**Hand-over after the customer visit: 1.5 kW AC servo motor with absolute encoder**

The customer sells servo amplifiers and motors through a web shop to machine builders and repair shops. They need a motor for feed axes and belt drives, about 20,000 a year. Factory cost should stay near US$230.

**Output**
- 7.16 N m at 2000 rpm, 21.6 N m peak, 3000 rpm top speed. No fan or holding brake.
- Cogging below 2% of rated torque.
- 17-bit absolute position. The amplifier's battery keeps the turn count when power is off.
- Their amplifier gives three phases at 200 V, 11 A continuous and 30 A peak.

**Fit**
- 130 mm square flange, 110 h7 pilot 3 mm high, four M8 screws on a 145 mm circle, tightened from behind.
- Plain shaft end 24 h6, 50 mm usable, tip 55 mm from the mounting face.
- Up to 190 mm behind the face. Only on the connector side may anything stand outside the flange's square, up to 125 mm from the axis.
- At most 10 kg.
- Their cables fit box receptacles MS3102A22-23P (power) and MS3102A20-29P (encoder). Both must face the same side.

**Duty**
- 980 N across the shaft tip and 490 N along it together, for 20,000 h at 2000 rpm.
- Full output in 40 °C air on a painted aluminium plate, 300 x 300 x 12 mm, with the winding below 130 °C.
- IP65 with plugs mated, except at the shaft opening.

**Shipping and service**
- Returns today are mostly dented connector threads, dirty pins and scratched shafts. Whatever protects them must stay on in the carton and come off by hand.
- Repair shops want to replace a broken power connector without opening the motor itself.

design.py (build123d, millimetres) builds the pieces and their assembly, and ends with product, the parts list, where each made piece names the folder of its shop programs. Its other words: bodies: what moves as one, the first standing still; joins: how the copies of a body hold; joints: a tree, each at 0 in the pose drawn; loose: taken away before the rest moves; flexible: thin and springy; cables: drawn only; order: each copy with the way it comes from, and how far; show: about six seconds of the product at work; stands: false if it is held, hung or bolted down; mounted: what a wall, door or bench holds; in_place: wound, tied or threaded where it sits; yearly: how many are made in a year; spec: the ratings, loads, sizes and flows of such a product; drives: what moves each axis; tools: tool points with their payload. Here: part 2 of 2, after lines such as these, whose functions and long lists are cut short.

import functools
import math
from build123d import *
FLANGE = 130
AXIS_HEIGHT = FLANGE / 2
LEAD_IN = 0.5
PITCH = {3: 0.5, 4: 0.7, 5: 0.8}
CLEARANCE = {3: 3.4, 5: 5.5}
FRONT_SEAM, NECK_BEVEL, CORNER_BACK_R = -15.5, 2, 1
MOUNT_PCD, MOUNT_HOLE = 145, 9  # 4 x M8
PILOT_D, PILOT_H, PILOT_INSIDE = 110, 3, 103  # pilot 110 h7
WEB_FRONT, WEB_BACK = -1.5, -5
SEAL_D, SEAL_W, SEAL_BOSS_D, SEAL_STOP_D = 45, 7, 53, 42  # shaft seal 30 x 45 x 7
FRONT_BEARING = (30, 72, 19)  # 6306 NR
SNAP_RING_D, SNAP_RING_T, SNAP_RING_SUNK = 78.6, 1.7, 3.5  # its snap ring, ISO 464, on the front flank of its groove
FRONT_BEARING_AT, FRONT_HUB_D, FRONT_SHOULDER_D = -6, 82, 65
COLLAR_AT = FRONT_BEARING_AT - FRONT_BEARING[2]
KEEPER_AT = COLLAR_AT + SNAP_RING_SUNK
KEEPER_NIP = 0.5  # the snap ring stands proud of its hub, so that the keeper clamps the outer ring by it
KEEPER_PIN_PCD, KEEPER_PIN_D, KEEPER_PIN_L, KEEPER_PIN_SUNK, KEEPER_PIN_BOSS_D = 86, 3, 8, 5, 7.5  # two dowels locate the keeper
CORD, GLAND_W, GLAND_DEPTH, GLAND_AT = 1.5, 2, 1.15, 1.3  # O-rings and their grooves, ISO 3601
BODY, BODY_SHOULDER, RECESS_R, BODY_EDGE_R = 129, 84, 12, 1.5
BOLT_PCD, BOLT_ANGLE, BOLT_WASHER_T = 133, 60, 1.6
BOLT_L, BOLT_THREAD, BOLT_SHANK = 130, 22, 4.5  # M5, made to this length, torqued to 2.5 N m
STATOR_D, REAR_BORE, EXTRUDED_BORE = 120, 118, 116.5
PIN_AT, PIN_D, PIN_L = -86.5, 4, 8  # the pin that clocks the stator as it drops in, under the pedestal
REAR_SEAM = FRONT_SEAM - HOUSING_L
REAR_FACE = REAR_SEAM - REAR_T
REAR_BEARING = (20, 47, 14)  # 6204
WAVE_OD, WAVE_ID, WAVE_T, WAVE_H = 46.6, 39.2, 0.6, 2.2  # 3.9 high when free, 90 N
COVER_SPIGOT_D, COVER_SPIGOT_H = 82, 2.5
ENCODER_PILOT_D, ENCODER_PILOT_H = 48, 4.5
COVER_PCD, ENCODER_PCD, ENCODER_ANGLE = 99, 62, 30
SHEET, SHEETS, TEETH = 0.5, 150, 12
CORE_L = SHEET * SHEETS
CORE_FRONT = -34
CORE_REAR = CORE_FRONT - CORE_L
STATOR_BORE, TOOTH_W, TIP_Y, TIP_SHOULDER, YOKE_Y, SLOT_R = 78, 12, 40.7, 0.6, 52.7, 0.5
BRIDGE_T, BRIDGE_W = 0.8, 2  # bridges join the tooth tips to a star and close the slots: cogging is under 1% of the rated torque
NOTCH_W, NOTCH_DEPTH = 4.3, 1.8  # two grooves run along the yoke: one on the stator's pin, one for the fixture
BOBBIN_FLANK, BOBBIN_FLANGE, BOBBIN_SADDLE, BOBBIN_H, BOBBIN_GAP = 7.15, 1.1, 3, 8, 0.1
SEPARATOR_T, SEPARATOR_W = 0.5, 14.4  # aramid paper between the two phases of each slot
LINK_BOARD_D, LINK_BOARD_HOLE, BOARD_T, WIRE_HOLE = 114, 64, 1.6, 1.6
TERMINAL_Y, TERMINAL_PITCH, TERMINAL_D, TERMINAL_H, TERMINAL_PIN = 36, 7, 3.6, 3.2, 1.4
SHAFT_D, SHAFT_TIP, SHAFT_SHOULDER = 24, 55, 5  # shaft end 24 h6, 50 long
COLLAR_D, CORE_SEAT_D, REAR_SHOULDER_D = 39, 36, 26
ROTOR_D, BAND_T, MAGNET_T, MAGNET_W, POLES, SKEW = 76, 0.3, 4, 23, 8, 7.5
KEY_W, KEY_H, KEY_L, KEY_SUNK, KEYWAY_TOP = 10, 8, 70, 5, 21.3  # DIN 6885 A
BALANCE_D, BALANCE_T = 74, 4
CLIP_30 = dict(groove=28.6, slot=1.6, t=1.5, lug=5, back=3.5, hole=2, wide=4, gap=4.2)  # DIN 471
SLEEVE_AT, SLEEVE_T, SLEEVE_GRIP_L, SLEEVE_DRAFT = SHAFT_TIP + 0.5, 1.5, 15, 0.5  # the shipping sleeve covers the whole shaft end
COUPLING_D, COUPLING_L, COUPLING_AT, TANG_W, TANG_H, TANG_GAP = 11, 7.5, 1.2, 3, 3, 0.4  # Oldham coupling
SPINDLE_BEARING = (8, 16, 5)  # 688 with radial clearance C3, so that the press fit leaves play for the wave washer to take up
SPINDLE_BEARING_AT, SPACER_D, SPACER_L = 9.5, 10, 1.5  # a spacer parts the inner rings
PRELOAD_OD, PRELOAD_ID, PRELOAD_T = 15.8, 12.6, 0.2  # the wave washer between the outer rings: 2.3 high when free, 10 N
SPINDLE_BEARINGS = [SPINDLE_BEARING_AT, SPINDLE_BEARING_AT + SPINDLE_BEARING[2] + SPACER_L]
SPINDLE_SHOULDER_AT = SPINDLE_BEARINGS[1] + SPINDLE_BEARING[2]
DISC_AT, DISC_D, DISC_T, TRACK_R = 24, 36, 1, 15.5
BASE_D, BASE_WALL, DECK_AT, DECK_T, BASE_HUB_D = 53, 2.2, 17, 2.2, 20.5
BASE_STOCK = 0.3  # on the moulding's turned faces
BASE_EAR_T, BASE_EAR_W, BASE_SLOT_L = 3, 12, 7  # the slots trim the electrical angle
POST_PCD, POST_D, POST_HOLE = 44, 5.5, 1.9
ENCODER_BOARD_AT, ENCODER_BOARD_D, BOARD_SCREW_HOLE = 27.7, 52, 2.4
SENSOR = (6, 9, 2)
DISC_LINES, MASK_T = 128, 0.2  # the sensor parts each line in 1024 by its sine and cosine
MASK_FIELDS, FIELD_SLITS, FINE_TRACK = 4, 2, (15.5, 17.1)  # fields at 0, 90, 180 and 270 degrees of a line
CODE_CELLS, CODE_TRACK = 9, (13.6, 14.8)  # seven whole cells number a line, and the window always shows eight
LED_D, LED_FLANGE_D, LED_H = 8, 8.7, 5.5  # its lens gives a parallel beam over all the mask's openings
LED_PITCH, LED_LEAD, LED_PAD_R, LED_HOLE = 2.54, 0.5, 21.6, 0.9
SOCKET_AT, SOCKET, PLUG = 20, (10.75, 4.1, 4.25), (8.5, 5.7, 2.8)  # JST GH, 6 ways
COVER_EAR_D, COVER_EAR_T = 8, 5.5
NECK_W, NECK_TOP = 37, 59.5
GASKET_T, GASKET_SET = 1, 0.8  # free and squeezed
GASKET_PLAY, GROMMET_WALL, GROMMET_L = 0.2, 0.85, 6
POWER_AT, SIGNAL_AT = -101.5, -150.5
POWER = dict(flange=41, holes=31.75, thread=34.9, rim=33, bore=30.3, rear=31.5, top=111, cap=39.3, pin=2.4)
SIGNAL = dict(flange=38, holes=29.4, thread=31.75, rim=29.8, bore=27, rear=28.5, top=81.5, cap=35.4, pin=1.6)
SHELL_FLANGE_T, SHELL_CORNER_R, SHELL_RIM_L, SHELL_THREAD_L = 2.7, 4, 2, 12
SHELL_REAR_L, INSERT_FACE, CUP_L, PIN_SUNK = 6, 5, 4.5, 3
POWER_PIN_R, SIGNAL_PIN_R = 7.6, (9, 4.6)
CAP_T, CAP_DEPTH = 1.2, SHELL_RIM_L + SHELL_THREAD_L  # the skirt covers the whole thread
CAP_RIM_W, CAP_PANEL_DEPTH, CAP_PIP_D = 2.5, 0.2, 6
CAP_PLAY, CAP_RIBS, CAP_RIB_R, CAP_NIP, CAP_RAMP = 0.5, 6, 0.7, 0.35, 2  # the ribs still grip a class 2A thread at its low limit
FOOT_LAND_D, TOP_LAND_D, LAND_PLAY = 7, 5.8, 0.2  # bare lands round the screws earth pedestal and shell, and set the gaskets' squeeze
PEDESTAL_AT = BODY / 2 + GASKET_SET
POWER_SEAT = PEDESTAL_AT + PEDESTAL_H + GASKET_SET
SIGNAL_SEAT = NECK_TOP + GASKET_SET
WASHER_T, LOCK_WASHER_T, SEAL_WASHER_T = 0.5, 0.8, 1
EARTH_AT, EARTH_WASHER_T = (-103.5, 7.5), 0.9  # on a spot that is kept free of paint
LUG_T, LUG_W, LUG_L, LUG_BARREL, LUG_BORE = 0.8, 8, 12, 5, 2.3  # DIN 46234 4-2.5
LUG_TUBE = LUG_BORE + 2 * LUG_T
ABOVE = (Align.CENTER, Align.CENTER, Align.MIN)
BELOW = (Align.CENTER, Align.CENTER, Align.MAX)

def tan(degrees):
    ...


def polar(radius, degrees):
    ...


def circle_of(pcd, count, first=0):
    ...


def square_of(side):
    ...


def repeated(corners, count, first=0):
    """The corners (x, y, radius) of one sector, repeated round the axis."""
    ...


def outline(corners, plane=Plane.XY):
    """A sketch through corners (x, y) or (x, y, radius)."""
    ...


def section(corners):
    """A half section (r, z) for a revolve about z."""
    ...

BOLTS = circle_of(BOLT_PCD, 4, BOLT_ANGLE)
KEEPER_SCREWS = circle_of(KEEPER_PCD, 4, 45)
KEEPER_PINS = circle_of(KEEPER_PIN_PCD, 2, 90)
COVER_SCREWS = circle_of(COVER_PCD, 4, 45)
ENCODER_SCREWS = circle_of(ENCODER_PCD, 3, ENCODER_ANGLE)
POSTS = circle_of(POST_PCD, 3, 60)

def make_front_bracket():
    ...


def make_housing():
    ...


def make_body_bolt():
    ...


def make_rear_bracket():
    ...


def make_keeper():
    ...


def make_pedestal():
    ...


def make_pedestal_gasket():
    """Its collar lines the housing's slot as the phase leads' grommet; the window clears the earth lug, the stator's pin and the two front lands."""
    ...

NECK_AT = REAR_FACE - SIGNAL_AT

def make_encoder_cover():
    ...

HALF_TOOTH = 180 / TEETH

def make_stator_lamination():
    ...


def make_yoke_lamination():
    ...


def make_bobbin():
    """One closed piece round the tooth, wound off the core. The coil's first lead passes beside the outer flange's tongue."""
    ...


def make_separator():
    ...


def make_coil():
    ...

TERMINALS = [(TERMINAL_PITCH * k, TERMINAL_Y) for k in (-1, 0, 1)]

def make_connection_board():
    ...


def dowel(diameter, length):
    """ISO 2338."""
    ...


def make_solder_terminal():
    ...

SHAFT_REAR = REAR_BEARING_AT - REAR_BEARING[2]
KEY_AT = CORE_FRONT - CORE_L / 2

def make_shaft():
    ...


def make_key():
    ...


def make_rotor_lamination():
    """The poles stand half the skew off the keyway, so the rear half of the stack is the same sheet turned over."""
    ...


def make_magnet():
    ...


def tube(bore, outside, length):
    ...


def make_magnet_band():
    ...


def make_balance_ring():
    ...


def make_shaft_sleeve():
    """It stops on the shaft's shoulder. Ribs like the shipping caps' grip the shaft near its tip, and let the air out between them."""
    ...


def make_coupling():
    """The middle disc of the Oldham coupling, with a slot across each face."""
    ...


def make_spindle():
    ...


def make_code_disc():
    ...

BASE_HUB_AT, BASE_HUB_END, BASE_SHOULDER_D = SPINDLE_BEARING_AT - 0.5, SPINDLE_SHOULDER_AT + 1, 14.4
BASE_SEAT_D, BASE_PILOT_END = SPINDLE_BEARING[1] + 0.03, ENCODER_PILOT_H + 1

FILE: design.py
@functools.cache
def base_moulding():
    outer, hub, seat, deck_top = BASE_D / 2, BASE_HUB_D / 2, SPINDLE_BEARING[1] / 2 - BASE_STOCK, DECK_AT + DECK_T
    skirt, wall, foot = ENCODER_PILOT_D / 2 - 0.25, outer - BASE_WALL - 0.2, COVER_SPIGOT_H - BASE_STOCK
    with BuildPart() as base:
        # skirt, deck, bearing hub and the wall round the disc
        revolve(section([
            (skirt, foot), (outer, foot), (outer - 0.45, ENCODER_BOARD_AT - 0.5), (wall + 0.1, ENCODER_BOARD_AT - 0.5), (wall - 0.1, deck_top, 0.8), (hub, deck_top, 0.8), (hub - 0.1, BASE_HUB_END),
            (BASE_SHOULDER_D / 2 - 0.2, BASE_HUB_END), (BASE_SHOULDER_D / 2 - 0.3, SPINDLE_SHOULDER_AT - BASE_STOCK), (seat - 0.1, SPINDLE_SHOULDER_AT - BASE_STOCK), (seat + 0.1, BASE_HUB_AT),
            (hub - 0.15, BASE_HUB_AT), (hub, DECK_AT, 0.8), (skirt - 0.25, DECK_AT, 0.8)]), Axis.Z)
        root, tip, half = outer - 1.5, ENCODER_PCD / 2 + 4.5, BASE_EAR_W / 2
        for k in range(3):
            ear = repeated([(root, -half, 0), (tip, -half, 3), (tip, half, 3), (root, half, 0)], 1, ENCODER_ANGLE + 120 * k)
            extrude(outline(ear, Plane.XY.offset(foot)), amount=BASE_EAR_T + COVER_SPIGOT_H - foot, taper=1)
        with BuildSketch(Plane.XY.offset(foot)):
            with PolarLocations(ENCODER_PCD / 2, 3, ENCODER_ANGLE):
                SlotOverall(BASE_SLOT_L, CLEARANCE[3] + 0.1, rotation=90)
        extrude(amount=BASE_EAR_T + COVER_SPIGOT_H - foot, mode=Mode.SUBTRACT)
        with Locations(*[(x, y, deck_top) for x, y in POSTS]):
            Cone(POST_D / 2, POST_D / 2 - 0.15, ENCODER_BOARD_AT - deck_top, align=ABOVE)
        with Locations(*[(x, y, ENCODER_BOARD_AT) for x, y in POSTS]):
            Cone(POST_HOLE / 2 - 0.08, POST_HOLE / 2, 7, align=BELOW, mode=Mode.SUBTRACT)
        # the diode's seat, and the way for its leads
        with BuildSketch(Plane.XY.offset(DECK_AT)):
            with Locations((TRACK_R, 0)):
                Circle(LED_D / 2 + 0.05)
            with Locations((LED_PAD_R, 0)):
                SlotCenterToCenter(LED_PITCH, 1.6, rotation=90)
        extrude(amount=DECK_T, mode=Mode.SUBTRACT)
    return base.part


def make_encoder_base():
    pilot, seat = ENCODER_PILOT_D / 2, BASE_SEAT_D / 2
    with BuildPart() as base:
        add(base_moulding())
        # foot, pilot and bearing seat are turned in one chucking
        revolve(section([(0, 0), (BASE_D, 0), (BASE_D, COVER_SPIGOT_H), (pilot + 0.3, COVER_SPIGOT_H), (pilot, COVER_SPIGOT_H + 0.3), (pilot, BASE_PILOT_END), (seat + 0.3, BASE_PILOT_END), (seat + 0.3, BASE_HUB_AT),
                         (seat, BASE_HUB_AT + 0.3), (seat, SPINDLE_SHOULDER_AT), (BASE_SHOULDER_D / 2, SPINDLE_SHOULDER_AT), (BASE_SHOULDER_D / 2, DISC_AT), (0, DISC_AT)]), Axis.Z, mode=Mode.SUBTRACT)
    return base.part


LED_PADS = [(LED_PAD_R, side * LED_PITCH / 2) for side in (-1, 1)]


def make_encoder_board():
    with BuildPart() as board:
        Cylinder(ENCODER_BOARD_D / 2, BOARD_T, align=ABOVE)
        with Locations(*POSTS):
            Hole(BOARD_SCREW_HOLE / 2)
        with Locations(*LED_PADS):
            Hole(LED_HOLE / 2)
    return board.part


def make_diode():
    """A diode behind a collimating lens, with its flange under z = 0 and its leads bent back past the disc to the board."""
    reach, rise = LED_PAD_R - TRACK_R, ENCODER_BOARD_AT + BOARD_T + 1 - DECK_AT
    with BuildPart() as diode:
        revolve(section([(0, -1), (LED_FLANGE_D / 2, -1), (LED_FLANGE_D / 2, 0), (LED_D / 2, 0), (LED_D / 2, LED_H, 3), (0, LED_H)]), Axis.Z)
        for _, y in LED_PADS:
            with BuildLine() as lead:
                FilletPolyline((0, y, -1), (0, y, -4), (reach, y, -4), (reach, y, rise), radius=1)
            with BuildSketch(Plane((0, y, -1))):
                Circle(LED_LEAD / 2)
            sweep(path=lead.wire())
    return diode.part


def make_sensor():
    with BuildPart() as sensor:
        Box(*SENSOR, align=BELOW)
    return sensor.part


MASK_CORNERS = [(x * SENSOR[0] / 2, y * SENSOR[1] / 2, 0.5) for x, y in ((1, -1), (1, 1), (-1, 1), (-1, -1))]
LINE_ANGLE = 360 / DISC_LINES


def mask_opening(track, first, last):
    """Corners of an opening over a track, from one place to another, counted in lines from the sensor's middle."""
    steps = math.ceil(last - first)
    angles = [(first + (last - first) * k / steps) * LINE_ANGLE for k in range(steps + 1)]
    return [(x - TRACK_R, y, 0.1 * (a in (angles[0], angles[-1]))) for r, way in ((track[1], 1), (track[0], -1)) for a in angles[::way] for x, y in [polar(r, a)]]


# the slits of one field lie whole lines apart, and each field a quarter of a line further on than the last
SLIT_LINES = [k + k // FIELD_SLITS / MASK_FIELDS for k in range(MASK_FIELDS * FIELD_SLITS)]
MASK_SLITS = [mask_opening(FINE_TRACK, at - SLIT_LINES[-1] / 2 - 0.25, at - SLIT_LINES[-1] / 2 + 0.25) for at in SLIT_LINES]
MASK_WINDOW = mask_opening(CODE_TRACK, -CODE_CELLS / 2, CODE_CELLS / 2)


def make_mask():
    """It has the sensor's outline, and is squared to it by two edges."""
    with BuildPart() as mask:
        with BuildSketch():
            add(outline(MASK_CORNERS))
            for corners in (*MASK_SLITS, MASK_WINDOW):
                add(outline(corners), mode=Mode.SUBTRACT)
        extrude(amount=MASK_T)
    return mask.part


PLUG_LIFT, PLUG_SUNK = 0.7, 3


def make_harness_plug():
    """Its mating face lies on y = 0; the rib on top keys it."""
    with BuildPart() as plug:
        Box(*PLUG, align=(Align.CENTER, Align.MIN, Align.MIN))
        with Locations((0, 0, PLUG[2])):
            Box(PLUG[0] / 3, PLUG[1], 0.4, align=(Align.CENTER, Align.MIN, Align.MIN))
    return plug.part


def make_board_socket():
    with BuildPart() as socket:
        Box(*SOCKET, align=ABOVE)
        with Locations((0, SOCKET[1] / 2 - PLUG_SUNK, PLUG_LIFT)):
            add(make_harness_plug(), mode=Mode.SUBTRACT)
    return socket.part


# ---------------------------------------------------------------- receptacles

POWER_H, SIGNAL_H = POWER["top"] - POWER_SEAT, SIGNAL["top"] - SIGNAL_SEAT
# pins are lettered clockwise from the key, as seen on the mating face
POWER_PINS = circle_of(2 * POWER_PIN_R, 7, 90 + 180 / 7)[::-1] + [(0, 0)]  # A to H
SIGNAL_PINS = circle_of(2 * SIGNAL_PIN_R[0], 12, 105)[::-1] + circle_of(2 * SIGNAL_PIN_R[1], 5, 126)[::-1]  # A to T


def receptacle_flange(size, thickness, hole=3.2):
    with BuildPart() as flange:
        with BuildSketch():
            RectangleRounded(size["flange"], size["flange"], SHELL_CORNER_R)
            with Locations(*square_of(size["holes"])):
                Circle(hole / 2, mode=Mode.SUBTRACT)
        extrude(amount=thickness)
    return flange.part


def receptacle_shell(size, high):
    thread, rim, rear = size["thread"] / 2, size["rim"] / 2, size["rear"] / 2
    run_out = high - SHELL_RIM_L - SHELL_THREAD_L
    with BuildPart() as shell:
        add(receptacle_flange(size, SHELL_FLANGE_T))
        revolve(section([(0, -SHELL_REAR_L), (rear, -SHELL_REAR_L), (rear, SHELL_FLANGE_T), (rim + 0.5, SHELL_FLANGE_T), (rim, SHELL_FLANGE_T + 0.5), (rim, run_out - 1), (thread, run_out),
                         (thread, high - SHELL_RIM_L - 1), (rim, high - SHELL_RIM_L), (rim, high, 0.4), (0, high)]), Axis.Z)
        revolve(section([(0, -SHELL_REAR_L), (rear - 1.5, -SHELL_REAR_L), (rear - 1.5, INSERT_FACE), (size["bore"] / 2, INSERT_FACE), (size["bore"] / 2, high), (0, high)]), Axis.Z, mode=Mode.SUBTRACT)
        # the key that clocks the plug
        with Locations((0, size["bore"] / 2, INSERT_FACE)):
            Box(2.4, 2, high - INSERT_FACE - SHELL_RIM_L, align=ABOVE)
    return shell.part


def receptacle_insert(size, pins):
    with BuildPart() as insert:
        with BuildSketch(Plane.XY.offset(-SHELL_REAR_L)):
            Circle(size["rear"] / 2 - 1.5)
        extrude(amount=SHELL_REAR_L + INSERT_FACE)
        with Locations(*[(x, y, INSERT_FACE) for x, y in pins]):
            Cone(size["pin"], size["pin"] * 0.8, 0.8, align=ABOVE)
            Hole(size["pin"] / 2)
    return insert.part


def receptacle_pin(size, high):
    r, cup = size["pin"] / 2, -SHELL_REAR_L - CUP_L
    with BuildPart() as pin:
        revolve(section([(0, cup), (r + 0.5, cup), (r + 0.5, -SHELL_REAR_L), (r, -SHELL_REAR_L), (r, high - PIN_SUNK, r - 0.1), (0, high - PIN_SUNK)]), Axis.Z)
    return pin.part


def receptacle_gasket(size, **hole):
    with BuildPart() as gasket:
        add(receptacle_flange(size, GASKET_T, **hole))
        Hole((size["rear"] + GASKET_PLAY) / 2)
    return gasket.part


def shipping_cap(size):
    """Ribs in the skirt grip the crests of the thread, and the skirt gives between them; the brim is for the fingers."""
    bore, draft = (size["thread"] + CAP_PLAY) / 2, CAP_DEPTH * tan(0.6)
    with BuildPart() as cap:
        revolve(section([(0, 0), (bore, 0, 0.3), (bore + draft, -CAP_DEPTH), (bore + CAP_T - draft, -CAP_DEPTH), (bore + CAP_T, 0), (size["cap"] / 2, 0), (size["cap"] / 2, CAP_T, 0.6), (0, CAP_T)]), Axis.Z)
        with PolarLocations(size["thread"] / 2 - CAP_NIP + CAP_RIB_R, CAP_RIBS):
            Cone(CAP_RIB_R - draft, CAP_RIB_R, CAP_DEPTH - CAP_RAMP, align=BELOW)
            with Locations((0, 0, CAP_RAMP - CAP_DEPTH)):
                Cone(0.1, CAP_RIB_R - draft, CAP_RAMP - 0.2, align=BELOW)
        # the top is sunk between its rim and the pip round the gate
        rim, pip, floor = size["cap"] / 2 - CAP_RIM_W, CAP_PIP_D / 2, CAP_T - CAP_PANEL_DEPTH
        revolve(section([(pip, CAP_T), (pip + CAP_PANEL_DEPTH, floor), (rim - CAP_PANEL_DEPTH, floor), (rim, CAP_T)]), Axis.Z, mode=Mode.SUBTRACT)
    return cap.part


def make_power_shell():
    return receptacle_shell(POWER, POWER_H)


def make_signal_shell():
    return receptacle_shell(SIGNAL, SIGNAL_H)


def make_power_insert():
    return receptacle_insert(POWER, POWER_PINS)


def make_signal_insert():
    return receptacle_insert(SIGNAL, SIGNAL_PINS)


def make_power_pin():
    return receptacle_pin(POWER, POWER_H)


def make_signal_pin():
    return receptacle_pin(SIGNAL, SIGNAL_H)


def make_power_gasket():
    return receptacle_gasket(POWER, hole=TOP_LAND_D + LAND_PLAY)


def make_signal_gasket():
    return receptacle_gasket(SIGNAL)


def make_power_cap():
    return shipping_cap(POWER)


def make_signal_cap():
    return shipping_cap(SIGNAL)


# ---------------------------------------------------------------- standard parts

def cap_screw(length):
    """ISO 4762, M3."""
    size, head, key = 3, 5.5, 2.5
    r, tip = size / 2, 0.12 * size
    with BuildPart() as screw:
        revolve(section([(0, -length), (r - tip, -length), (r, tip - length), (r, 0), (head / 2, 0), (head / 2, size, size / 10), (0, size)]), Axis.Z)
        with BuildSketch(Plane.XY.offset(size)):
            RegularPolygon(key / 2, 6, major_radius=False)
        extrude(amount=-0.55 * size, mode=Mode.SUBTRACT)
    return screw.part


def pan_screw(size, length, pointed=False):
    """ISO 7045, or ISO 7049 if it is pointed."""
    head, high = {2.2: (4.2, 1.8), 3: (5.6, 2.4), 4: (8, 3.1)}[size]
    r, tip = size / 2, (0.4 * size, 0.8 * size) if pointed else (0.12 * size, 0.12 * size)
    with BuildPart() as screw:
        revolve(section([(0, -length), (r - tip[0], -length), (r, tip[1] - length), (r, 0), (head / 2, 0), (head / 2, high, 0.55 * high), (0, high)]), Axis.Z)
        with BuildSketch(Plane.XY.offset(high)):
            Rectangle(0.55 * head, 0.15 * head)
            Rectangle(0.15 * head, 0.55 * head)
        extrude(amount=-0.6 * high, mode=Mode.SUBTRACT)
    return screw.part


def make_washer():
    return tube(3.2, 7, WASHER_T)


def make_seal_washer():
    return tube(3.6, 7.5, SEAL_WASHER_T)


def split_washer(bore, outside, thickness):
    with BuildPart() as washer:
        add(tube(bore, outside, thickness))
        Box(outside, 0.4, thickness, align=(Align.MIN, Align.CENTER, Align.MIN), mode=Mode.SUBTRACT)
    return washer.part


def inner_ring(size):
    bore, outside, wide = size
    return tube(bore, bore + 0.32 * (outside - bore), wide)


def outer_ring(size):
    """With the two shields, which lie a little below the faces."""
    bore, outside, wide = size
    lip, land, r = bore / 2 + 0.16 * (outside - bore) + 0.05, outside / 2 - 0.14 * (outside - bore), outside / 2
    with BuildPart() as ring:
        revolve(section([(lip, 0.3), (land, 0.3), (land, 0), (r, 0, 0.3), (r, wide, 0.3), (land, wide), (land, wide - 0.3), (lip, wide - 0.3)]), Axis.Z)
    return ring.part


def ball_track(size):
    """Radius of the balls' track, and of a ball."""
    bore, outside, _ = size
    return (bore + outside) / 4, 0.145 * (outside - bore)


def inner_ring_with_balls(size, balls):
    track, ball = ball_track(size)
    with BuildPart() as ring:
        add(inner_ring(size))
        chamfer(ring.edges().filter_by(GeomType.CIRCLE).sort_by(SortBy.RADIUS)[:2], LEAD_IN)
        with Locations((0, 0, size[2] / 2)):
            with PolarLocations(track, balls, 10):
                Sphere(ball)
    return ring.part


def grooved_outer_ring(size):
    wide = size[2]
    track, ball = ball_track(size)
    with BuildPart() as ring:
        add(outer_ring(size))
        with Locations((0, 0, wide / 2)):
            Cylinder(track + 0.6 * ball, wide - 3, mode=Mode.SUBTRACT)
            Torus(track, ball + 0.03, mode=Mode.SUBTRACT)
    return ring.part


def make_front_bearing_outer():
    with BuildPart() as ring:
        add(grooved_outer_ring(FRONT_BEARING))
        with Locations((0, 0, SNAP_RING_SUNK)):
            add(tube(FRONT_BEARING[1], SNAP_RING_D, SNAP_RING_T))
    return ring.part


def circlip(groove, t, lug, back, hole, wide, gap, **_):
    inner, across = groove / 2, (gap + wide) / 2
    with BuildPart() as ring:
        with BuildSketch() as flat:
            with Locations((0, 0.2 * back)):
                Circle(inner + 0.8 * back)
            with Locations((-across, -0.6 * inner), (across, -0.6 * inner)):
                Rectangle(wide, inner + lug, align=(Align.CENTER, Align.MAX))
            Circle(inner + lug, mode=Mode.INTERSECT)
            Circle(inner, mode=Mode.SUBTRACT)
            Rectangle(gap, inner + 2 * lug, align=(Align.CENTER, Align.MAX), mode=Mode.SUBTRACT)
            fillet(flat.vertices(), 0.15 * back)
            down = math.sqrt((inner + lug - hole) ** 2 - across**2)
            with Locations((-across, -down), (across, -down)):
                Circle(hole / 2, mode=Mode.SUBTRACT)
        extrude(amount=t)
    return ring.part


def wave_washer(bore, outside, thickness, high):
    wave = (high - thickness) / 2
    rims = [Edge.make_spline([(*polar(d / 2, a), wave + wave * math.cos(math.radians(3 * a))) for a in range(0, 360, 10)], periodic=True) for d in (bore, outside)]
    with BuildPart() as washer:
        extrude(Face.make_surface_from_curves(*rims), amount=thickness, dir=(0, 0, 1))
    return washer.part


def make_shaft_seal():
    """Its closed side lies on z = 0; the lip and its garter spring face the driven machine, whose oil it keeps out."""
    r, room = FRONT_BEARING[0] / 2, (SEAL_D - FRONT_BEARING[0]) / 2
    ring = [(0.93, 0), (1, 0.1), (1, 0.9), (0.93, 1), (0.76, 1), (0.72, 0.95), (0.72, 0.28)]
    lip = [(0.3, 0.28), (0.25, 0.42), (0.3, 0.56), (0.3, 0.76), (0.36, 0.8), (0.36, 0.88), (0.3, 0.95), (0.23, 0.95), (0, 0.72), (0.205, 0.28), (0.22, 0)]
    with BuildPart() as seal:
        with BuildSketch(Plane.XZ):
            Polygon(*[(r + a * room, b * SEAL_W) for a, b in ring], *[(r + a * SEAL_W, b * SEAL_W) for a, b in lip], align=None)
            with Locations((r + 0.34 * SEAL_W, 0.66 * SEAL_W)):
                Circle(0.07 * SEAL_W)
        revolve(axis=Axis.Z)
    return seal.part


def o_ring(bore):
    with BuildPart() as ring:
        Torus((bore + CORD) / 2, CORD / 2)
    return ring.part


def make_earth_lug():
    with BuildPart() as lug:
        with BuildSketch():
            Circle(LUG_W / 2)
            with Locations((LUG_W / 4, 0)):
                Rectangle(LUG_W / 2 + 0.2, LUG_W)
            Circle(4.3 / 2, mode=Mode.SUBTRACT)
        extrude(amount=LUG_T)
        with BuildSketch(Plane.YZ.offset(LUG_W / 2)):
            with Locations((0, LUG_T / 2)):
                RectangleRounded(LUG_W, LUG_T, 0.2 * LUG_T)
        with BuildSketch(Plane.YZ.offset(LUG_L - LUG_BARREL)):
            with Locations((0, LUG_TUBE / 2)):
                RectangleRounded(LUG_TUBE, LUG_TUBE, LUG_TUBE / 2 - 0.02)
        loft()
        with Locations(Location((LUG_L - LUG_BARREL, 0, LUG_TUBE / 2), (0, 90, 0))):
            add(tube(LUG_BORE, LUG_TUBE, LUG_BARREL))
    return lug.part


# ---------------------------------------------------------------- assembly

def forward(station, turn=0, at=(0, 0)):
    """On the motor's axis, with the piece's z toward the shaft's tip and its y up."""
    return Location(Plane((station, 0, AXIS_HEIGHT), x_dir=(0, 1, 0), z_dir=(1, 0, 0))) * Location((*at, 0), turn)


def rearward(station, turn=0, at=(0, 0)):
    """The same, turned over about its y."""
    return forward(station, turn, at) * Rot(0, 180, 0)


def encoder(height=0, at=(0, 0)):
    return rearward(REAR_FACE) * Pos(*at, height)


def upward(station, height, at=(0, 0), turn=0):
    return Location((station + at[0], at[1], AXIS_HEIGHT + height), turn)


FRONT_O_RING, REAR_O_RING = STATOR_D - 2 * CORD + 0.5, REAR_BORE - 2 * CORD + 0.5
LINK_BOARD_AT = CORE_REAR - BOBBIN_H
BOARD_TOP = ENCODER_BOARD_AT + BOARD_T
TOOTH_TURNS = [360 * k / TEETH for k in range(TEETH)]
MAGNET_PLACES = [(CORE_FRONT - CORE_L / 2 * (row + 1) + 0.05, 360 * k / POLES + SKEW * (0.5 - row)) for row in range(2) for k in range(POLES)]
STATOR_STATIONS = [CORE_REAR + SHEET * k for k in range(SHEETS)]
SEPARATOR_PLACE = Location(Plane((SEPARATOR_T / 2, STATOR_BORE / 2 + BRIDGE_T + SEPARATOR_W / 2, 0), x_dir=(0, 0, 1), z_dir=(-1, 0, 0)))
SPACER_AT = SPINDLE_BEARING_AT + SPINDLE_BEARING[2]
GASKET_SINK = (GASKET_T - GASKET_SET) / 2
UNDER_HEAD = WASHER_T + LOCK_WASHER_T
# the faces that the small screws bear on
KEEPER_SEATS = [forward(WEB_FRONT, at=at) for at in KEEPER_SCREWS]
POWER_SEATS = [upward(POWER_AT, POWER_SEAT + SHELL_FLANGE_T, at) for at in square_of(POWER["holes"])]
SIGNAL_SEATS = [upward(SIGNAL_AT, SIGNAL_SEAT + SHELL_FLANGE_T, at) for at in square_of(SIGNAL["holes"])]
ENCODER_SEATS = [encoder(COVER_SPIGOT_H + BASE_EAR_T, at) for at in ENCODER_SCREWS]
COVER_SEATS = [encoder(COVER_EAR_T, at) for at in COVER_SCREWS]

if __name__ == "__main__":
    stator_sheet, rotor_sheet, bobbin, coil, magnet = make_stator_lamination(), make_rotor_lamination(), make_bobbin(), make_coil(), make_magnet()
    balance_ring, terminal, power_pin, signal_pin = make_balance_ring(), make_solder_terminal(), make_power_pin(), make_signal_pin()
    washer, lock_washer, spindle_inner, spindle_outer = make_washer(), split_washer(3.1, 6.2, LOCK_WASHER_T), inner_ring(SPINDLE_BEARING), outer_ring(SPINDLE_BEARING)
    body_bolt, bolt_washer, keeper_screw, cover_screw = make_body_bolt(), split_washer(5.1, 8.8, BOLT_WASHER_T), cap_screw(25), cap_screw(10)
    seal_washer, keeper_pin, yoke_sheet, separator = make_seal_washer(), dowel(KEEPER_PIN_D, KEEPER_PIN_L), make_yoke_lamination(), make_separator()
    long_screw, short_screw, base_screw, board_screw = pan_screw(3, 35), pan_screw(3, 10), pan_screw(3, 8), pan_screw(2.2, 6.5, True)
    assembly = Compound(children=[
        forward(FRONT_SEAM) * make_housing(),  # Housing-1
        forward(0) * make_front_bracket(),  # Front bracket-1
        forward(REAR_SEAM) * make_rear_bracket(),  # Rear bracket-1
        *[rearward(REAR_FACE, at=at) * bolt_washer for at in BOLTS],  # Bolt washer
        *[rearward(REAR_FACE - BOLT_WASHER_T, at=at) * body_bolt for at in BOLTS],  # Body bolt
        forward(FRONT_SEAM - GLAND_AT - GLAND_W / 2) * o_ring(FRONT_O_RING),  # Front O-ring-1
        forward(REAR_SEAM + GLAND_AT + GLAND_W / 2) * o_ring(REAR_O_RING),  # Rear O-ring-1
        forward(PILOT_H - SEAL_W) * make_shaft_seal(),  # Shaft seal-1
        forward(COLLAR_AT) * make_front_bearing_outer(),  # Front bearing outer-1
        forward(COLLAR_AT) * inner_ring_with_balls(FRONT_BEARING, 8),  # Front bearing inner-1
        rearward(KEEPER_AT) * make_keeper(),  # Bearing keeper-1
        *[rearward(KEEPER_AT + KEEPER_NIP + KEEPER_PIN_SUNK, at=at) * keeper_pin for at in KEEPER_PINS],  # Keeper pin
        *[seat * Pos(Z=SEAL_WASHER_T) * keeper_screw for seat in KEEPER_SEATS],  # Keeper screw
        forward(SHAFT_REAR) * grooved_outer_ring(REAR_BEARING),  # Rear bearing outer-1
        forward(SHAFT_REAR) * inner_ring_with_balls(REAR_BEARING, 8),  # Rear bearing inner-1
        rearward(SHAFT_REAR) * wave_washer(WAVE_ID, WAVE_OD, WAVE_T, WAVE_H),  # Wave washer-1
        *[forward(station) * stator_sheet for station in STATOR_STATIONS],  # Stator lamination
        *[forward(station) * yoke_sheet for station in STATOR_STATIONS],  # Yoke lamination
        upward(PIN_AT, STATOR_D / 2 - NOTCH_DEPTH + 0.2) * dowel(PIN_D, PIN_L),  # Stator pin-1
        *[forward(KEY_AT, turn) * bobbin for turn in TOOTH_TURNS],  # Bobbin
        *[forward(KEY_AT, turn + HALF_TOOTH) * SEPARATOR_PLACE * separator for turn in TOOTH_TURNS],  # Phase separator
        *[forward(KEY_AT, turn) * coil for turn in TOOTH_TURNS],  # Coil
        rearward(LINK_BOARD_AT) * make_connection_board(),  # Connection board-1
        *[rearward(LINK_BOARD_AT) * Pos(*at, BOARD_T) * terminal for at in TERMINALS],  # Solder terminal
        forward(0) * make_shaft(),  # Shaft-1
        upward(KEY_AT, CORE_SEAT_D / 2 - KEY_SUNK) * make_key(),  # Key-1
        *[forward(station) * balance_ring for station in (CORE_FRONT, CORE_REAR - BALANCE_T)],  # Balance ring
        *[forward(CORE_FRONT - SHEET * (k + 1)) * rotor_sheet for k in range(SHEETS // 2)],  # Rotor lamination
        *[rearward(CORE_FRONT - SHEET * k) * rotor_sheet for k in range(SHEETS // 2, SHEETS)],  # Rotor lamination
        *[forward(station, turn) * magnet for station, turn in MAGNET_PLACES],  # Magnet
        forward(CORE_REAR) * make_magnet_band(),  # Magnet band-1
        forward(FRONT_BEARING_AT) * circlip(**CLIP_30),  # Shaft circlip-1
        forward(SLEEVE_AT) * make_shaft_sleeve(),  # Shaft sleeve-1
        encoder(COUPLING_AT) * make_coupling(),  # Coupling disc-1
        encoder() * make_spindle(),  # Encoder spindle-1
        encoder(DISC_AT) * make_code_disc(),  # Code disc-1
        *[encoder(height) * spindle_inner for height in SPINDLE_BEARINGS],  # Spindle bearing inner
        *[encoder(height) * spindle_outer for height in SPINDLE_BEARINGS],  # Spindle bearing outer
        encoder(SPACER_AT) * tube(SPINDLE_BEARING[0] + 0.1, SPACER_D, SPACER_L),  # Spindle spacer-1
        encoder(SPACER_AT) * wave_washer(PRELOAD_ID, PRELOAD_OD, PRELOAD_T, SPACER_L),  # Preload washer-1
        encoder() * make_encoder_base(),  # Encoder base-1
        *[seat * Pos(Z=UNDER_HEAD) * base_screw for seat in ENCODER_SEATS],  # Encoder screw
        encoder(DECK_AT, (TRACK_R, 0)) * make_diode(),  # Light diode-1
        encoder(ENCODER_BOARD_AT) * make_encoder_board(),  # Encoder board-1
        encoder(ENCODER_BOARD_AT, (TRACK_R, 0)) * make_sensor(),  # Optical sensor-1
        encoder(ENCODER_BOARD_AT - SENSOR[2] - MASK_T, (TRACK_R, 0)) * make_mask(),  # Slit mask-1
        *[encoder(BOARD_TOP, at) * board_screw for at in POSTS],  # Board screw
        encoder(BOARD_TOP, (0, SOCKET_AT)) * make_board_socket(),  # Board socket-1
        encoder(BOARD_TOP + PLUG_LIFT, (0, SOCKET_AT + SOCKET[1] / 2 - PLUG_SUNK)) * make_harness_plug(),  # Harness plug-1
        encoder(GLAND_DEPTH / 2) * o_ring(COVER_SPIGOT_D),  # Cover O-ring-1
        encoder() * make_encoder_cover(),  # Encoder cover-1
        *[seat * Pos(Z=LOCK_WASHER_T) * cover_screw for seat in COVER_SEATS],  # Cover screw
        upward(0, BODY / 2, EARTH_AT) * make_earth_lug(),  # Earth lug-1
        upward(0, BODY / 2 + LUG_T, EARTH_AT) * split_washer(4.1, 7.6, EARTH_WASHER_T),  # Earth washer-1
        upward(0, BODY / 2 + LUG_T + EARTH_WASHER_T, EARTH_AT) * pan_screw(4, 6),  # Earth screw-1
        upward(POWER_AT, BODY / 2 - GASKET_SINK) * make_pedestal_gasket(),  # Pedestal gasket-1
        upward(POWER_AT, PEDESTAL_AT) * make_pedestal(),  # Pedestal-1
        upward(POWER_AT, POWER_SEAT - GASKET_SET - GASKET_SINK) * make_power_gasket(),  # Power gasket-1
        upward(POWER_AT, POWER_SEAT) * make_power_shell(),  # Power shell-1
        upward(POWER_AT, POWER_SEAT) * make_power_insert(),  # Power insert-1
        *[upward(POWER_AT, POWER_SEAT, at) * power_pin for at in POWER_PINS],  # Power pin
        upward(SIGNAL_AT, NECK_TOP - GASKET_SINK) * make_signal_gasket(),  # Signal gasket-1
        upward(SIGNAL_AT, SIGNAL_SEAT) * make_signal_shell(),  # Signal shell-1
        upward(SIGNAL_AT, SIGNAL_SEAT) * make_signal_insert(),  # Signal insert-1
        *[upward(SIGNAL_AT, SIGNAL_SEAT, at) * signal_pin for at in SIGNAL_PINS],  # Signal pin
        *[seat * seal_washer for seat in KEEPER_SEATS + POWER_SEATS],  # Seal washer
        *[seat * washer for seat in SIGNAL_SEATS + ENCODER_SEATS],  # Washer
        *[seat * Pos(Z=WASHER_T) * lock_washer for seat in SIGNAL_SEATS + ENCODER_SEATS],  # Lock washer
        *[seat * lock_washer for seat in COVER_SEATS],  # Lock washer

        *[seat * Pos(Z=SEAL_WASHER_T) * long_screw for seat in POWER_SEATS],  # Pedestal screw
        *[seat * Pos(Z=UNDER_HEAD) * short_screw for seat in SIGNAL_SEATS],  # Receptacle screw
        upward(POWER_AT, POWER["top"]) * make_power_cap(),  # Power cap-1
        upward(SIGNAL_AT, SIGNAL["top"]) * make_signal_cap(),  # Signal cap-1
    ])


def copies(name, last, first=1):
    return [f"{name}-{k}" for k in range(first, last + 1)]


def put(names, way, travel):
    return {"put": [names] if isinstance(names, str) else names, "from": list(way), "travel": travel}


def point(place, *at):
    return list((place * Pos(*at)).position)


def cable(d, finish, bend, corners):
    """A wire round these corners, with a point at each end and in the middle of every bend."""
    corners = [Vector(*corner) for corner in corners]
    legs = [(b - a).normalized() for a, b in zip(corners, corners[1:])]
    way = [(corners[0], legs[0])]
    for corner, before, after in zip(corners[1:], legs, legs[1:]):
        half = before.get_angle(after) / 2
        reach, cut = bend * tan(half), bend / math.cos(math.radians(half)) - bend
        middle = (corner + (after - before).normalized() * cut, (before + after).normalized())
        way += [(corner - before * reach, before), middle, (corner + after * reach, after)] if half > 2 else [middle]
    way.append((corners[-1], legs[-1]))
    return {"d": d, "finish": finish, "through": [["frame", [round(v, 3) for v in at], [round(v, 4) for v in heading]] for at, heading in way]}


FRONT, REAR, UP, DOWN = (1, 0, 0), (-1, 0, 0), (0, 0, 1), (0, 0, -1)
BLACK = "#17181a paint"
STATOR_SHEETS, YOKE_SHEETS, ROTOR_SHEETS = (copies(f"{core} lamination", SHEETS) for core in ("Stator", "Yoke", "Rotor"))
POWER_UNIT = ["Power shell-1", "Power insert-1", *copies("Power pin", len(POWER_PINS))]
SIGNAL_UNIT = ["Signal shell-1", "Signal insert-1", *copies("Signal pin", len(SIGNAL_PINS))]
POWER_NAME = "box receptacle MS3102A22-23P, 8 contacts size 12, 250 V 23 A steady"
SIGNAL_NAME = "box receptacle MS3102A20-29P, 17 contacts size 16"
CUP_END = -SHELL_REAR_L - CUP_L
LEAD_D, LEAD_BEND, LEAD_PITCH, HARNESS_D, HARNESS_BEND = 2.4, 7.3, 3, 0.9, 3
HARNESS_R, HARNESS_PITCH, HARNESS_LOOP = 30, 0.95, 110  # the service loop lies this many degrees round the encoder
# Each lead loops through the pedestal with 35 of slack or more, so that the receptacle lifts clear for soldering and for the earth screw.
# Where it first turns, its corners (x, y, height over the housing), and the height at which it turns up to its cup
PHASE_LOOPS = [(-2, [(4, -11, 9), (14, -10, 14), (16, 2, 7)], 8),
               (-4, [(-1, -12, 11), (14, -10, 20), (26, -6, 11)], 2),
               (2, [(-3, 5, 8), (17, 13, 5), (15, -8, 2)], 12)]
EARTH_LOOP = (28, [(25, -13, 9), (11, -7, 1)], 12)


def way_to_cup(pin, corners, level):
    floor = upward(POWER_AT, BODY / 2)
    return [*(point(floor, *at) for at in [*corners, (*pin, level)]), point(upward(POWER_AT, POWER_SEAT), *pin, CUP_END)]


def phase_lead(k, colour):
    """From its terminal along the board, through the grommet, and round the pedestal to its pin."""
    (x, y), board, lift, across = TERMINALS[k], rearward(LINK_BOARD_AT), BOARD_T + LEAD_D / 2 + 0.05, LEAD_PITCH * (k - 1)
    first, *loop = PHASE_LOOPS[k]
    jog = [point(board, x, y + 6, lift), point(board, across, y + 16, lift)] if x else []
    return cable(LEAD_D, colour, LEAD_BEND, [point(board, x, y + TERMINAL_D / 2, lift), *jog, point(board, across, BODY / 2 + first, lift), *way_to_cup(POWER_PINS[k], *loop)])


def earth_lead():
    barrel, (first, *loop) = upward(POWER_AT, BODY / 2 + LUG_TUBE / 2), EARTH_LOOP
    start, side = EARTH_AT[0] - POWER_AT + LUG_L, EARTH_AT[1]
    return cable(LEAD_D, "green rubber", LEAD_BEND, [point(barrel, start, side, 0), point(barrel, first, side, 0), *way_to_cup(POWER_PINS[3], *loop)])


def harness_wire(k, pin, colour):
    """It runs round the encoder and back, 150 long, so that the plug goes in with the cover held beside the motor."""
    x, exit_y, high = (k - 2.5) * 1.25, SOCKET_AT + SOCKET[1] / 2 - PLUG_SUNK + PLUG[1], BOARD_TOP + PLUG_LIFT + PLUG[2] / 2
    out = high - 2 * HARNESS_BEND - 0.1 - HARNESS_PITCH * (5 - k)
    back = out - 2 * HARNESS_BEND - 0.1 - 2 * HARNESS_PITCH * k
    last = 90 - HARNESS_LOOP - k * math.degrees(HARNESS_PITCH / HARNESS_R)
    arc = [polar(HARNESS_R, angle) for angle in (65, 45, 25, 5, last)]
    cup_x, cup_y, cup_z = -SIGNAL_PINS[pin][1], SIGNAL_SEAT + CUP_END, NECK_AT - SIGNAL_PINS[pin][0]
    way = [(x, exit_y, high), (x, HARNESS_R, high), (x, HARNESS_R, out), *[(*at, out) for at in arc], *[(*at, back) for at in arc[::-1]],
           (cup_x, HARNESS_R, back), (cup_x, HARNESS_R + 5, back), (cup_x, cup_y - 3, cup_z), (cup_x, cup_y, cup_z)]
    return cable(HARNESS_D, colour, HARNESS_BEND, [point(encoder(), *at) for at in way])


phase_leads = [phase_lead(k, colour) for k, colour in enumerate(("red rubber", "white rubber", "black rubber"))]
# plug ways 1 to 6 go to pins C (MR), D (MRR), F (battery), N (shield), R (0 V) and S (5 V); way 1 lies on the board's +x side, as the socket's pad 1 does
HARNESS = ((2, "blue"), (3, "white"), (5, "orange"), (12, "green"), (14, "black"), (15, "red"))
harness = [harness_wire(k, pin, f"{colour} rubber") for k, (pin, colour) in enumerate(reversed(HARNESS))]

product = {
    "name": "AC servo motor 1.5 kW, 130 mm flange",
    "yearly": 20000,
    "pieces": {
        "Housing": {"folder": "housing", "material": "aluminium 6063-T6", "finish": BLACK},
        "Front bracket": {"folder": "front_bracket", "material": "aluminium A380", "finish": BLACK,
                          "threads": [{"male": False, "d": 5, "pitch": PITCH[5], "from": [x, y, FRONT_SEAM], "to": [x, y, 0]} for x, y in BOLTS]},
        "Body bolt": {"folder": "body_bolt", "material": "bolt steel 23MnB4", "finish": "blackened steel",
                      "threads": [{"male": True, "d": 5, "pitch": PITCH[5], "from": [0, 0, BOLT_THREAD - BOLT_L], "to": [0, 0, -BOLT_L]}]},
        "Rear bracket": {"folder": "rear_bracket", "material": "aluminium A380", "finish": BLACK},
        "Pedestal": {"folder": "pedestal", "material": "aluminium A380", "finish": BLACK},
        "Encoder cover": {"folder": "encoder_cover", "material": "aluminium A380", "finish": BLACK},
        "Pedestal gasket": {"folder": "pedestal_gasket", "material": "rubber NBR", "finish": "black rubber"},
        "Power gasket": {"folder": "power_gasket", "material": "rubber CR", "finish": "black rubber"},
        "Bearing keeper": {"folder": "keeper", "material": "structural steel S355", "finish": "zinc steel"},
        "Stator lamination": {"folder": "stator_lamination", "material": "electrical steel M400-50A", "finish": "steel"},
        "Yoke lamination": {"folder": "yoke_lamination", "material": "electrical steel M400-50A", "finish": "steel"},
        "Phase separator": {"folder": "separator", "material": "aramid paper", "finish": "#e8e0c4 plastic"},
        "Bobbin": {"folder": "bobbin", "material": "PBT-GF30 V0", "finish": "#d8cf9a plastic"},
        "Coil": {"folder": "coil", "material": "copper", "finish": "copper"},  # enamelled, grade 2, and wound on its bobbin on a spindle
        "Connection board": {"folder": "connection_board", "material": "FR4", "finish": "green plastic"},
        "Shaft": {"folder": "shaft", "material": "steel C45", "finish": "bright steel"},
        "Rotor lamination": {"folder": "rotor_lamination", "material": "electrical steel M400-50A", "finish": "steel"},
        "Balance ring": {"folder": "balance_ring", "material": "brass C260", "finish": "brass"},
        "Shaft sleeve": {"folder": "shaft_sleeve", "material": "LDPE", "finish": "#c41e2c plastic", "flexible": True},
        "Coupling disc": {"folder": "coupling", "material": "PEEK", "finish": "#c9b99b plastic"},
        "Encoder spindle": {"folder": "spindle", "material": "stainless steel 303", "finish": "stainless steel"},
        "Encoder base": {"folder": "encoder_base", "material": "PPS-GF40", "finish": "#4a3b2c plastic"},
        "Encoder board": {"folder": "encoder_board", "material": "FR4", "finish": "green plastic"},
        "Slit mask": {"folder": "mask", "material": "stainless steel 304", "finish": "stainless steel"},
        "Power cap": {"folder": "power_cap", "material": "LDPE", "finish": "#c41e2c plastic", "flexible": True},
        "Signal cap": {"folder": "signal_cap", "material": "LDPE", "finish": "#c41e2c plastic", "flexible": True},
        "Magnet": {"bought": "NdFeB arc magnet N42SH, 23 x 37.4 x 4, nickel plated", "material": "steel", "finish": "nickel", "grams": 26.2},
        "Magnet band": {"bought": "glass banding yarn with epoxy, class H", "material": "FR4", "finish": "#c9c27a plastic", "grams": 10},
        # both main bearings run in the sealed room, on grease for 150 C, with shields that don't rub
        "Front bearing inner": {"bought": "ball bearing 6306-2Z NR, 30 x 72 x 19, 29.6 kN", "material": "bearing steel 100Cr6", "finish": "bright steel", "grams": 165},
        "Front bearing outer": {"bought": "ball bearing 6306-2Z NR, 30 x 72 x 19, 29.6 kN", "material": "bearing steel 100Cr6", "finish": "bright steel", "grams": 200},
        "Rear bearing inner": {"bought": "ball bearing 6204-2Z, 20 x 47 x 14", "material": "bearing steel 100Cr6", "finish": "bright steel", "grams": 48},
        "Rear bearing outer": {"bought": "ball bearing 6204-2Z, 20 x 47 x 14", "material": "bearing steel 100Cr6", "finish": "bright steel", "grams": 58},
        "Spindle bearing inner": {"bought": "BEARING 688"},  # radial clearance C3
        "Spindle bearing outer": {"bought": "BEARING 688"},
        "Wave washer": {"bought": "wave spring washer for bearing 6204, 46.6 x 39.2 x 0.6, 90 N", "material": "spring steel", "finish": "bright steel", "grams": 2.3, "flexible": True},
        "Preload washer": {"bought": "wave spring washer for bearing 688, 15.8 x 12.6 x 0.2, 10 N", "material": "stainless spring steel 301", "finish": "stainless steel", "grams": 0.1, "flexible": True},
        "Spindle spacer": {"bought": "bearing spacer for inner rings, 8.1 x 10 x 1.5", "material": "stainless steel 304", "finish": "stainless steel", "grams": 0.3},
        "Shaft circlip": {"bought": "shaft circlip DIN 471 30 x 1.5, groove 28.6 x 1.6", "material": "spring steel", "finish": "blackened spring steel", "grams": 3.2, "flexible": True},
        "Key": {"bought": "parallel key DIN6885 A 10 x 8 x 70, steel C45", "material": "steel C45", "finish": "bright steel", "grams": 42},
        "Shaft seal": {"bought": "rotary shaft seal 30 x 45 x 7, type A, nbr", "material": "rubber", "finish": "black rubber", "grams": 14},
        "Front O-ring": {"bought": f"ORING {FRONT_O_RING:g}x{CORD}"},
        "Rear O-ring": {"bought": f"ORING {REAR_O_RING:g}x{CORD}"},
        "Cover O-ring": {"bought": f"ORING {COVER_SPIGOT_D}x{CORD}"},
        "Stator pin": {"bought": f"ISO2338 {PIN_D}x{PIN_L}"},
        "Keeper pin": {"bought": f"ISO2338 {KEEPER_PIN_D}x{KEEPER_PIN_L}"},
        "Keeper screw": {"bought": "ISO4762 M3x25", "finish": "blackened steel"},  # with a locking patch, torqued to 0.5 N m; the patch isn't drawn
        "Cover screw": {"bought": "ISO4762 M3x10", "finish": "blackened steel"},
        "Pedestal screw": {"bought": "ISO7045 M3x35", "finish": "blackened steel"},  # with a locking patch, which isn't drawn
        "Receptacle screw": {"bought": "ISO7045 M3x10", "finish": "blackened steel"},
        "Encoder screw": {"bought": "ISO7045 M3x8"},
        "Earth screw": {"bought": "ISO7045 M4x6"},
        "Board screw": {"bought": "TAPPING 2.2x6.5"},
        "Washer": {"bought": "ISO7089 M3", "finish": "blackened steel"},
        "Lock washer": {"bought": "spring lock washer M3, DIN 127 B, 3.1 x 6.2 x 0.8", "material": "spring steel", "finish": "blackened steel", "grams": 0.1},
        "Bolt washer": {"bought": "spring lock washer M5, DIN 7980, square section, 5.1 x 8.8 x 1.6", "material": "spring steel", "finish": "blackened steel", "grams": 0.5},
        "Earth washer": {"bought": "spring lock washer M4, DIN 127 B, 4.1 x 7.6 x 0.9", "material": "spring steel", "finish": "zinc steel", "grams": 0.2},
        "Seal washer": {"bought": "bonded seal M3, 3.6 x 7.5 x 1, nitrile", "material": "steel", "finish": "blackened steel", "grams": 0.2},  # its rubber lip isn't drawn
        "Earth lug": {"bought": "bare ring terminal DIN 46234 4-2.5", "material": "copper", "finish": "tin", "grams": 0.8},
        "Solder terminal": {"bought": "turret solder terminal 3.6 x 3.2, tinned brass, 30 A", "material": "brass C360", "finish": "tin", "grams": 0.3},
        "Code disc": {"bought": "glass code disc 36 x 8 x 1, chrome tracks of 128 numbered lines", "material": "glass", "finish": "clear", "grams": 2.4},
        "Light diode": {"bought": "infrared encoder LED with collimating lens, 8 mm, 850 nm, 20 mA, formed leads", "material": "acrylic", "finish": "clear", "grams": 0.4},
        "Optical sensor": {"bought": "optical encoder sensor chip, four sine and cosine fields and a line array, 17 bit, SPI, 3.3 V", "material": "bakelite", "finish": "black plastic", "grams": 0.2},
        "Board socket": {"bought": "JST SM06B-GHS-TB board socket, 6 ways", "material": "PA6", "finish": "white plastic", "grams": 0.2},  # a polyamide that bears reflow
        "Harness plug": {"bought": "JST GHR-06V-S keyed plug, 6 ways", "material": "PBT-GF30", "finish": "white plastic", "grams": 0.2},  # its crimp contacts aren't drawn
        "Power shell": {"bought": POWER_NAME, "material": "aluminium 6061-T6", "finish": "blackened zinc", "grams": 24},  # black zinc-nickel, which conducts
        "Power insert": {"bought": POWER_NAME, "material": "bakelite", "finish": "black plastic", "grams": 11},
        "Power pin": {"bought": POWER_NAME, "material": "brass C360", "finish": "silver", "grams": 1.2},
        "Signal shell": {"bought": SIGNAL_NAME, "material": "aluminium 6061-T6", "finish": "#3b3d24 paint", "grams": 21},
        "Signal insert": {"bought": SIGNAL_NAME, "material": "bakelite", "finish": "#1d2848 plastic", "grams": 9},
        "Signal pin": {"bought": SIGNAL_NAME, "material": "brass C360", "finish": "silver", "grams": 0.6},
        "Signal gasket": {"bought": "flange gasket MS52000, shell 20", "material": "rubber CR", "finish": "black rubber", "grams": 1},
    },
    "bodies": {
        "frame": ["Housing-1"],
        "rotor": ["Shaft-1", "Key-1", *copies("Balance ring", 2), *ROTOR_SHEETS, *copies("Magnet", 2 * POLES), "Magnet band-1", "Shaft circlip-1",
                  "Front bearing inner-1", "Rear bearing inner-1", "Coupling disc-1", "Encoder spindle-1", "Code disc-1", *copies("Spindle bearing inner", 2), "Spindle spacer-1"],
        "power cap": ["Power cap-1"],
        "signal cap": ["Signal cap-1"],
        "shaft sleeve": ["Shaft sleeve-1"],
    },
    "joins": [
        # the three stacks are bonded by the sheet's own varnish; the yoke is pressed over the teeth, and the housing is shrunk over the yoke
        *[[a, b, "glue"] for sheets in (STATOR_SHEETS, YOKE_SHEETS, ROTOR_SHEETS) for a, b in zip(sheets, sheets[1:])],
        *[[a, b, "press"] for a, b in zip(STATOR_SHEETS, YOKE_SHEETS)],
        *[[name, "Housing-1", "press"] for name in [*YOKE_SHEETS, "Stator pin-1"]],
        *[[name, "Front bracket-1", "press"] for name in copies("Keeper pin", 2)],
        *[[coil, bobbin, "linked"] for coil, bobbin in zip(copies("Coil", TEETH), copies("Bobbin", TEETH))],
        *[[name, STATOR_SHEETS[0], "glue"] for name in copies("Bobbin", TEETH)],
        *[[separator, bobbin, "glue"] for separator, bobbin in zip(copies("Phase separator", TEETH), copies("Bobbin", TEETH))],
        *[[name, "Connection board-1", "solder"] for name in copies("Coil", TEETH) + copies("Solder terminal", 3)],
        *[[name, "Shaft-1", "press"] for name in [*ROTOR_SHEETS, *copies("Balance ring", 2), "Front bearing inner-1", "Rear bearing inner-1"]],
        *[[f"Magnet-{k + 1}", ROTOR_SHEETS[SHEETS // 4 + k // POLES * SHEETS // 2], "glue"] for k in range(2 * POLES)],
        *[["Magnet band-1", name, "glue"] for name in copies("Magnet", 2 * POLES)],
        ["Shaft seal-1", "Front bracket-1", "press"],
        *[[name, "Encoder spindle-1", "press"] for name in copies("Spindle bearing inner", 2)],
        # the outer rings' adhesive cures while the wave washer holds them apart, so both bearings run without play
        *[[name, "Encoder base-1", "glue"] for name in [*copies("Spindle bearing outer", 2), "Light diode-1"]],
        ["Code disc-1", "Encoder spindle-1", "glue"],
        ["Slit mask-1", "Optical sensor-1", "glue"],
        *[[name, "Encoder board-1", "solder"] for name in ("Optical sensor-1", "Board socket-1", "Light diode-1")],
        ["Harness plug-1", "Board socket-1", "press"],  # it latches; the latch isn't drawn
    ],
    "joints": [
        {"name": "shaft", "type": "hinge", "on": "frame", "moves": "rotor", "at": [0, 0, AXIS_HEIGHT], "axis": FRONT},
        # the shipping caps and the shaft's sleeve stick on by their ribs and are pulled off before use
        *[{"name": name, "type": "slide", "on": "frame", "moves": name, "at": point(upward(station, size["top"]), 0, 0, 0), "axis": UP, "range": [0, 40], "loose": True}
          for name, station, size in (("power cap", POWER_AT, POWER), ("signal cap", SIGNAL_AT, SIGNAL))],
        {"name": "shaft sleeve", "type": "slide", "on": "rotor", "moves": "shaft sleeve", "at": [SHAFT_TIP, 0, AXIS_HEIGHT], "axis": FRONT, "range": [0, 60], "loose": True},
    ],
    # 76 turns a phase on 8 poles give 0.8 N m an ampere: 9 A rated, 27 A peak, 3000 rpm at most
    "drives": [{"joint": "shaft", "by": ["Coil-1", "Magnet-1"], "rated": 7.16, "peak": 21.6, "speed": 18000, "brake": False}],
    "tools": [{"on": "Shaft-1", "at": [SHAFT_TIP, 0, AXIS_HEIGHT], "payload_kg": 100}],
    # Motor rail: three phases from the amplifier, 200 V, 9 A (27 A peak), on power pins A, B, C; three 2 mm2 leads run to the
    #   connection board, which puts four coils in series in each phase and closes the star. Pin D earths the housing,
    #   and through the pedestal's bare lands, which the screws clamp on bare spots, the pedestal and the receptacle's shell.
    # Encoder rail: 5 V, 0.1 A from the amplifier on signal pins S and R, and its 3.6 V battery on F; the harness takes these and
    #   the RS-485 pair to the encoder board, which feeds the diode and the sensor. Fuses, overload trip, stop circuit and
    #   dynamic brake are in the amplifier.
    "cables": [*phase_leads, earth_lead(), *harness],
    "order": [
        *[{"group": f"pole {k}", "steps": [{"put": [f"Bobbin-{k}"]}, {"put": [f"Coil-{k}"], "in_place": "wound"}]} for k in range(1, TEETH + 1)],
        {"group": "yoke", "steps": [{"put": YOKE_SHEETS[:1]}, *[put(sheet, FRONT, 5) for sheet in YOKE_SHEETS[1:]]]},
        # the star stands on a mandrel: the wound bobbins slide on from outside, and the yoke closes the slots behind them
        {"group": "stator", "steps": [
            {"put": STATOR_SHEETS[:1]},
            *[put(sheet, FRONT, 5) for sheet in STATOR_SHEETS[1:]],
            *[put(f"@pole {k}", (0, *polar(1, 90 + turn)), 20) for k, turn in enumerate(TOOTH_TURNS, 1)],
            put(copies("Phase separator", TEETH), FRONT, 95),
            put("@yoke", FRONT, 90),
            put("Connection board-1", REAR, 10),
            put(copies("Solder terminal", 3), REAR, 10)]},
        {"group": "front bracket", "steps": [
            {"put": ["Front bracket-1"]},
            put(copies("Keeper pin", 2), REAR, 12),
            put(["Front bearing inner-1", "Front bearing outer-1"], REAR, 25),
            put("Bearing keeper-1", REAR, 10),
            put(copies("Seal washer", 4), FRONT, 10),
            put(copies("Keeper screw", 4), FRONT, 30),
            put("Front O-ring-1", REAR, 15)]},
        {"group": "rotor core", "steps": [{"put": ROTOR_SHEETS[:1]}, *[put(sheet, REAR, 5) for sheet in ROTOR_SHEETS[1:]]]},
        {"group": "rotor", "steps": [
            {"put": ["Shaft-1"]},
            put("Balance ring-1", REAR, 110),
            put("Key-1", UP, 30),
            put("@rotor core", REAR, 105),
            *[put(f"Magnet-{k + 1}", (0, *polar(1, 90 + turn)), 15) for k, (_, turn) in enumerate(MAGNET_PLACES)],
            put("Balance ring-2", REAR, 30),
            {"put": ["Magnet band-1"], "in_place": "wound"},
            put(["Rear bearing inner-1", "Rear bearing outer-1"], REAR, 25),
            # a sleeve presses on the inner ring through the seal's empty seat, and the circlip follows the same way
            put("@front bracket", FRONT, 85),
            put("Shaft circlip-1", FRONT, 65)]},
        {"group": "rear bracket", "steps": [{"put": ["Rear bracket-1"]}, put("Rear O-ring-1", FRONT, 20), put("Wave washer-1", FRONT, 25)]},
        {"group": "encoder board", "steps": [{"put": ["Encoder board-1"]}, put("Board socket-1", REAR, 10), put("Optical sensor-1", FRONT, 10), put("Slit mask-1", FRONT, 10)]},
        {"group": "encoder", "steps": [
            {"put": ["Encoder base-1"]},
            put(["Spindle bearing inner-2", "Spindle bearing outer-2"], FRONT, 25),
            put("Encoder spindle-1", REAR, 30),
            put("Spindle spacer-1", FRONT, 20),
            put("Preload washer-1", FRONT, 20),
            put(["Spindle bearing inner-1", "Spindle bearing outer-1"], FRONT, 20),
            put("Light diode-1", FRONT, 35),
            put("Code disc-1", REAR, 15),
            # the board is trimmed in its screw holes by the sensor's signals; what error is left goes into a table in its memory
            put("@encoder board", REAR, 15),
            put(copies("Board screw", 3), REAR, 12)]},
        # the receptacle comes with its harness, whose plug passes through the neck
        {"group": "cover", "steps": [
            {"put": ["Encoder cover-1"]},
            put("Signal gasket-1", UP, 10),
            put(SIGNAL_UNIT, UP, 20),
            put(copies("Washer", 4), UP, 25),
            put(copies("Lock washer", 4), UP, 25),
            put(copies("Receptacle screw", 4), UP, 30)]},
        {"put": ["Housing-1"]},
        put("Stator pin-1", UP, 12),
        # the stator comes with its three leads, which are then drawn up through the slot
        put("@stator", FRONT, 115),
        put("Pedestal gasket-1", UP, 12),
        put("Pedestal-1", UP, 15),
        put("Power gasket-1", UP, 10),
        put("Earth lug-1", UP, 35),
        put("Earth washer-1", UP, 35),
        put("Earth screw-1", UP, 40),
        # the four leads are soldered and sleeved with the receptacle held clear above the pedestal
        put(POWER_UNIT, UP, 20),
        put(copies("Seal washer", 8, 5), UP, 25),
        put(copies("Pedestal screw", 4), UP, 55),
        put("@rotor", FRONT, 125),
        put("@rear bracket", REAR, 25),
        put(copies("Bolt washer", 4), REAR, 10),
        put(copies("Body bolt", 4), REAR, 135),
        put("Shaft seal-1", FRONT, 65),
        put("Coupling disc-1", REAR, 12),
        put("@encoder", REAR, 15),
        put(copies("Washer", 7, 5), REAR, 35),
        put(copies("Lock washer", 7, 5), REAR, 35),
        put(copies("Encoder screw", 3), REAR, 40),
        put("Cover O-ring-1", REAR, 40),
        # plugged in with the cover held beside the encoder
        put("Harness plug-1", UP, 15),
        put("@cover", REAR, 45),
        put(copies("Lock washer", 11, 8), REAR, 40),
        put(copies("Cover screw", 4), REAR, 45),
        put("Shaft sleeve-1", FRONT, 60),
        put(["Power cap-1", "Signal cap-1"], UP, 20),
    ],
    "show": [{"move": {"power cap": 40, "signal cap": 40, "shaft sleeve": 60}, "seconds": 1}, {"move": {"shaft": 90}, "seconds": 0.7}, {"move": {"shaft": -90}, "seconds": 0.8},
             {"move": {"shaft": 1080}, "seconds": 3.5, "steady": True}],
    "stands": False,
    "mounted": ["Front bracket-1"],
    "spec": {
        "size": [227, FLANGE, 177], "grams": 9000, "volts": 200, "watts": 1500, "ip": 65,  # fed by its amplifier; watts at the shaft; IP65 with mated plugs, but for the shaft's opening
        "mates": [["Front bracket-1", f"PCD {MOUNT_PCD}"]],
        "loads": [{"on": "Shaft-1", "newtons": 980, "way": DOWN, "at": [SHAFT_TIP, 0, AXIS_HEIGHT]},
                  {"on": "Shaft-1", "newtons": 490, "way": REAR, "at": [SHAFT_TIP, 0, AXIS_HEIGHT]},
                  {"joint": "shaft", "newton_metres": 21.6}],
    },
}
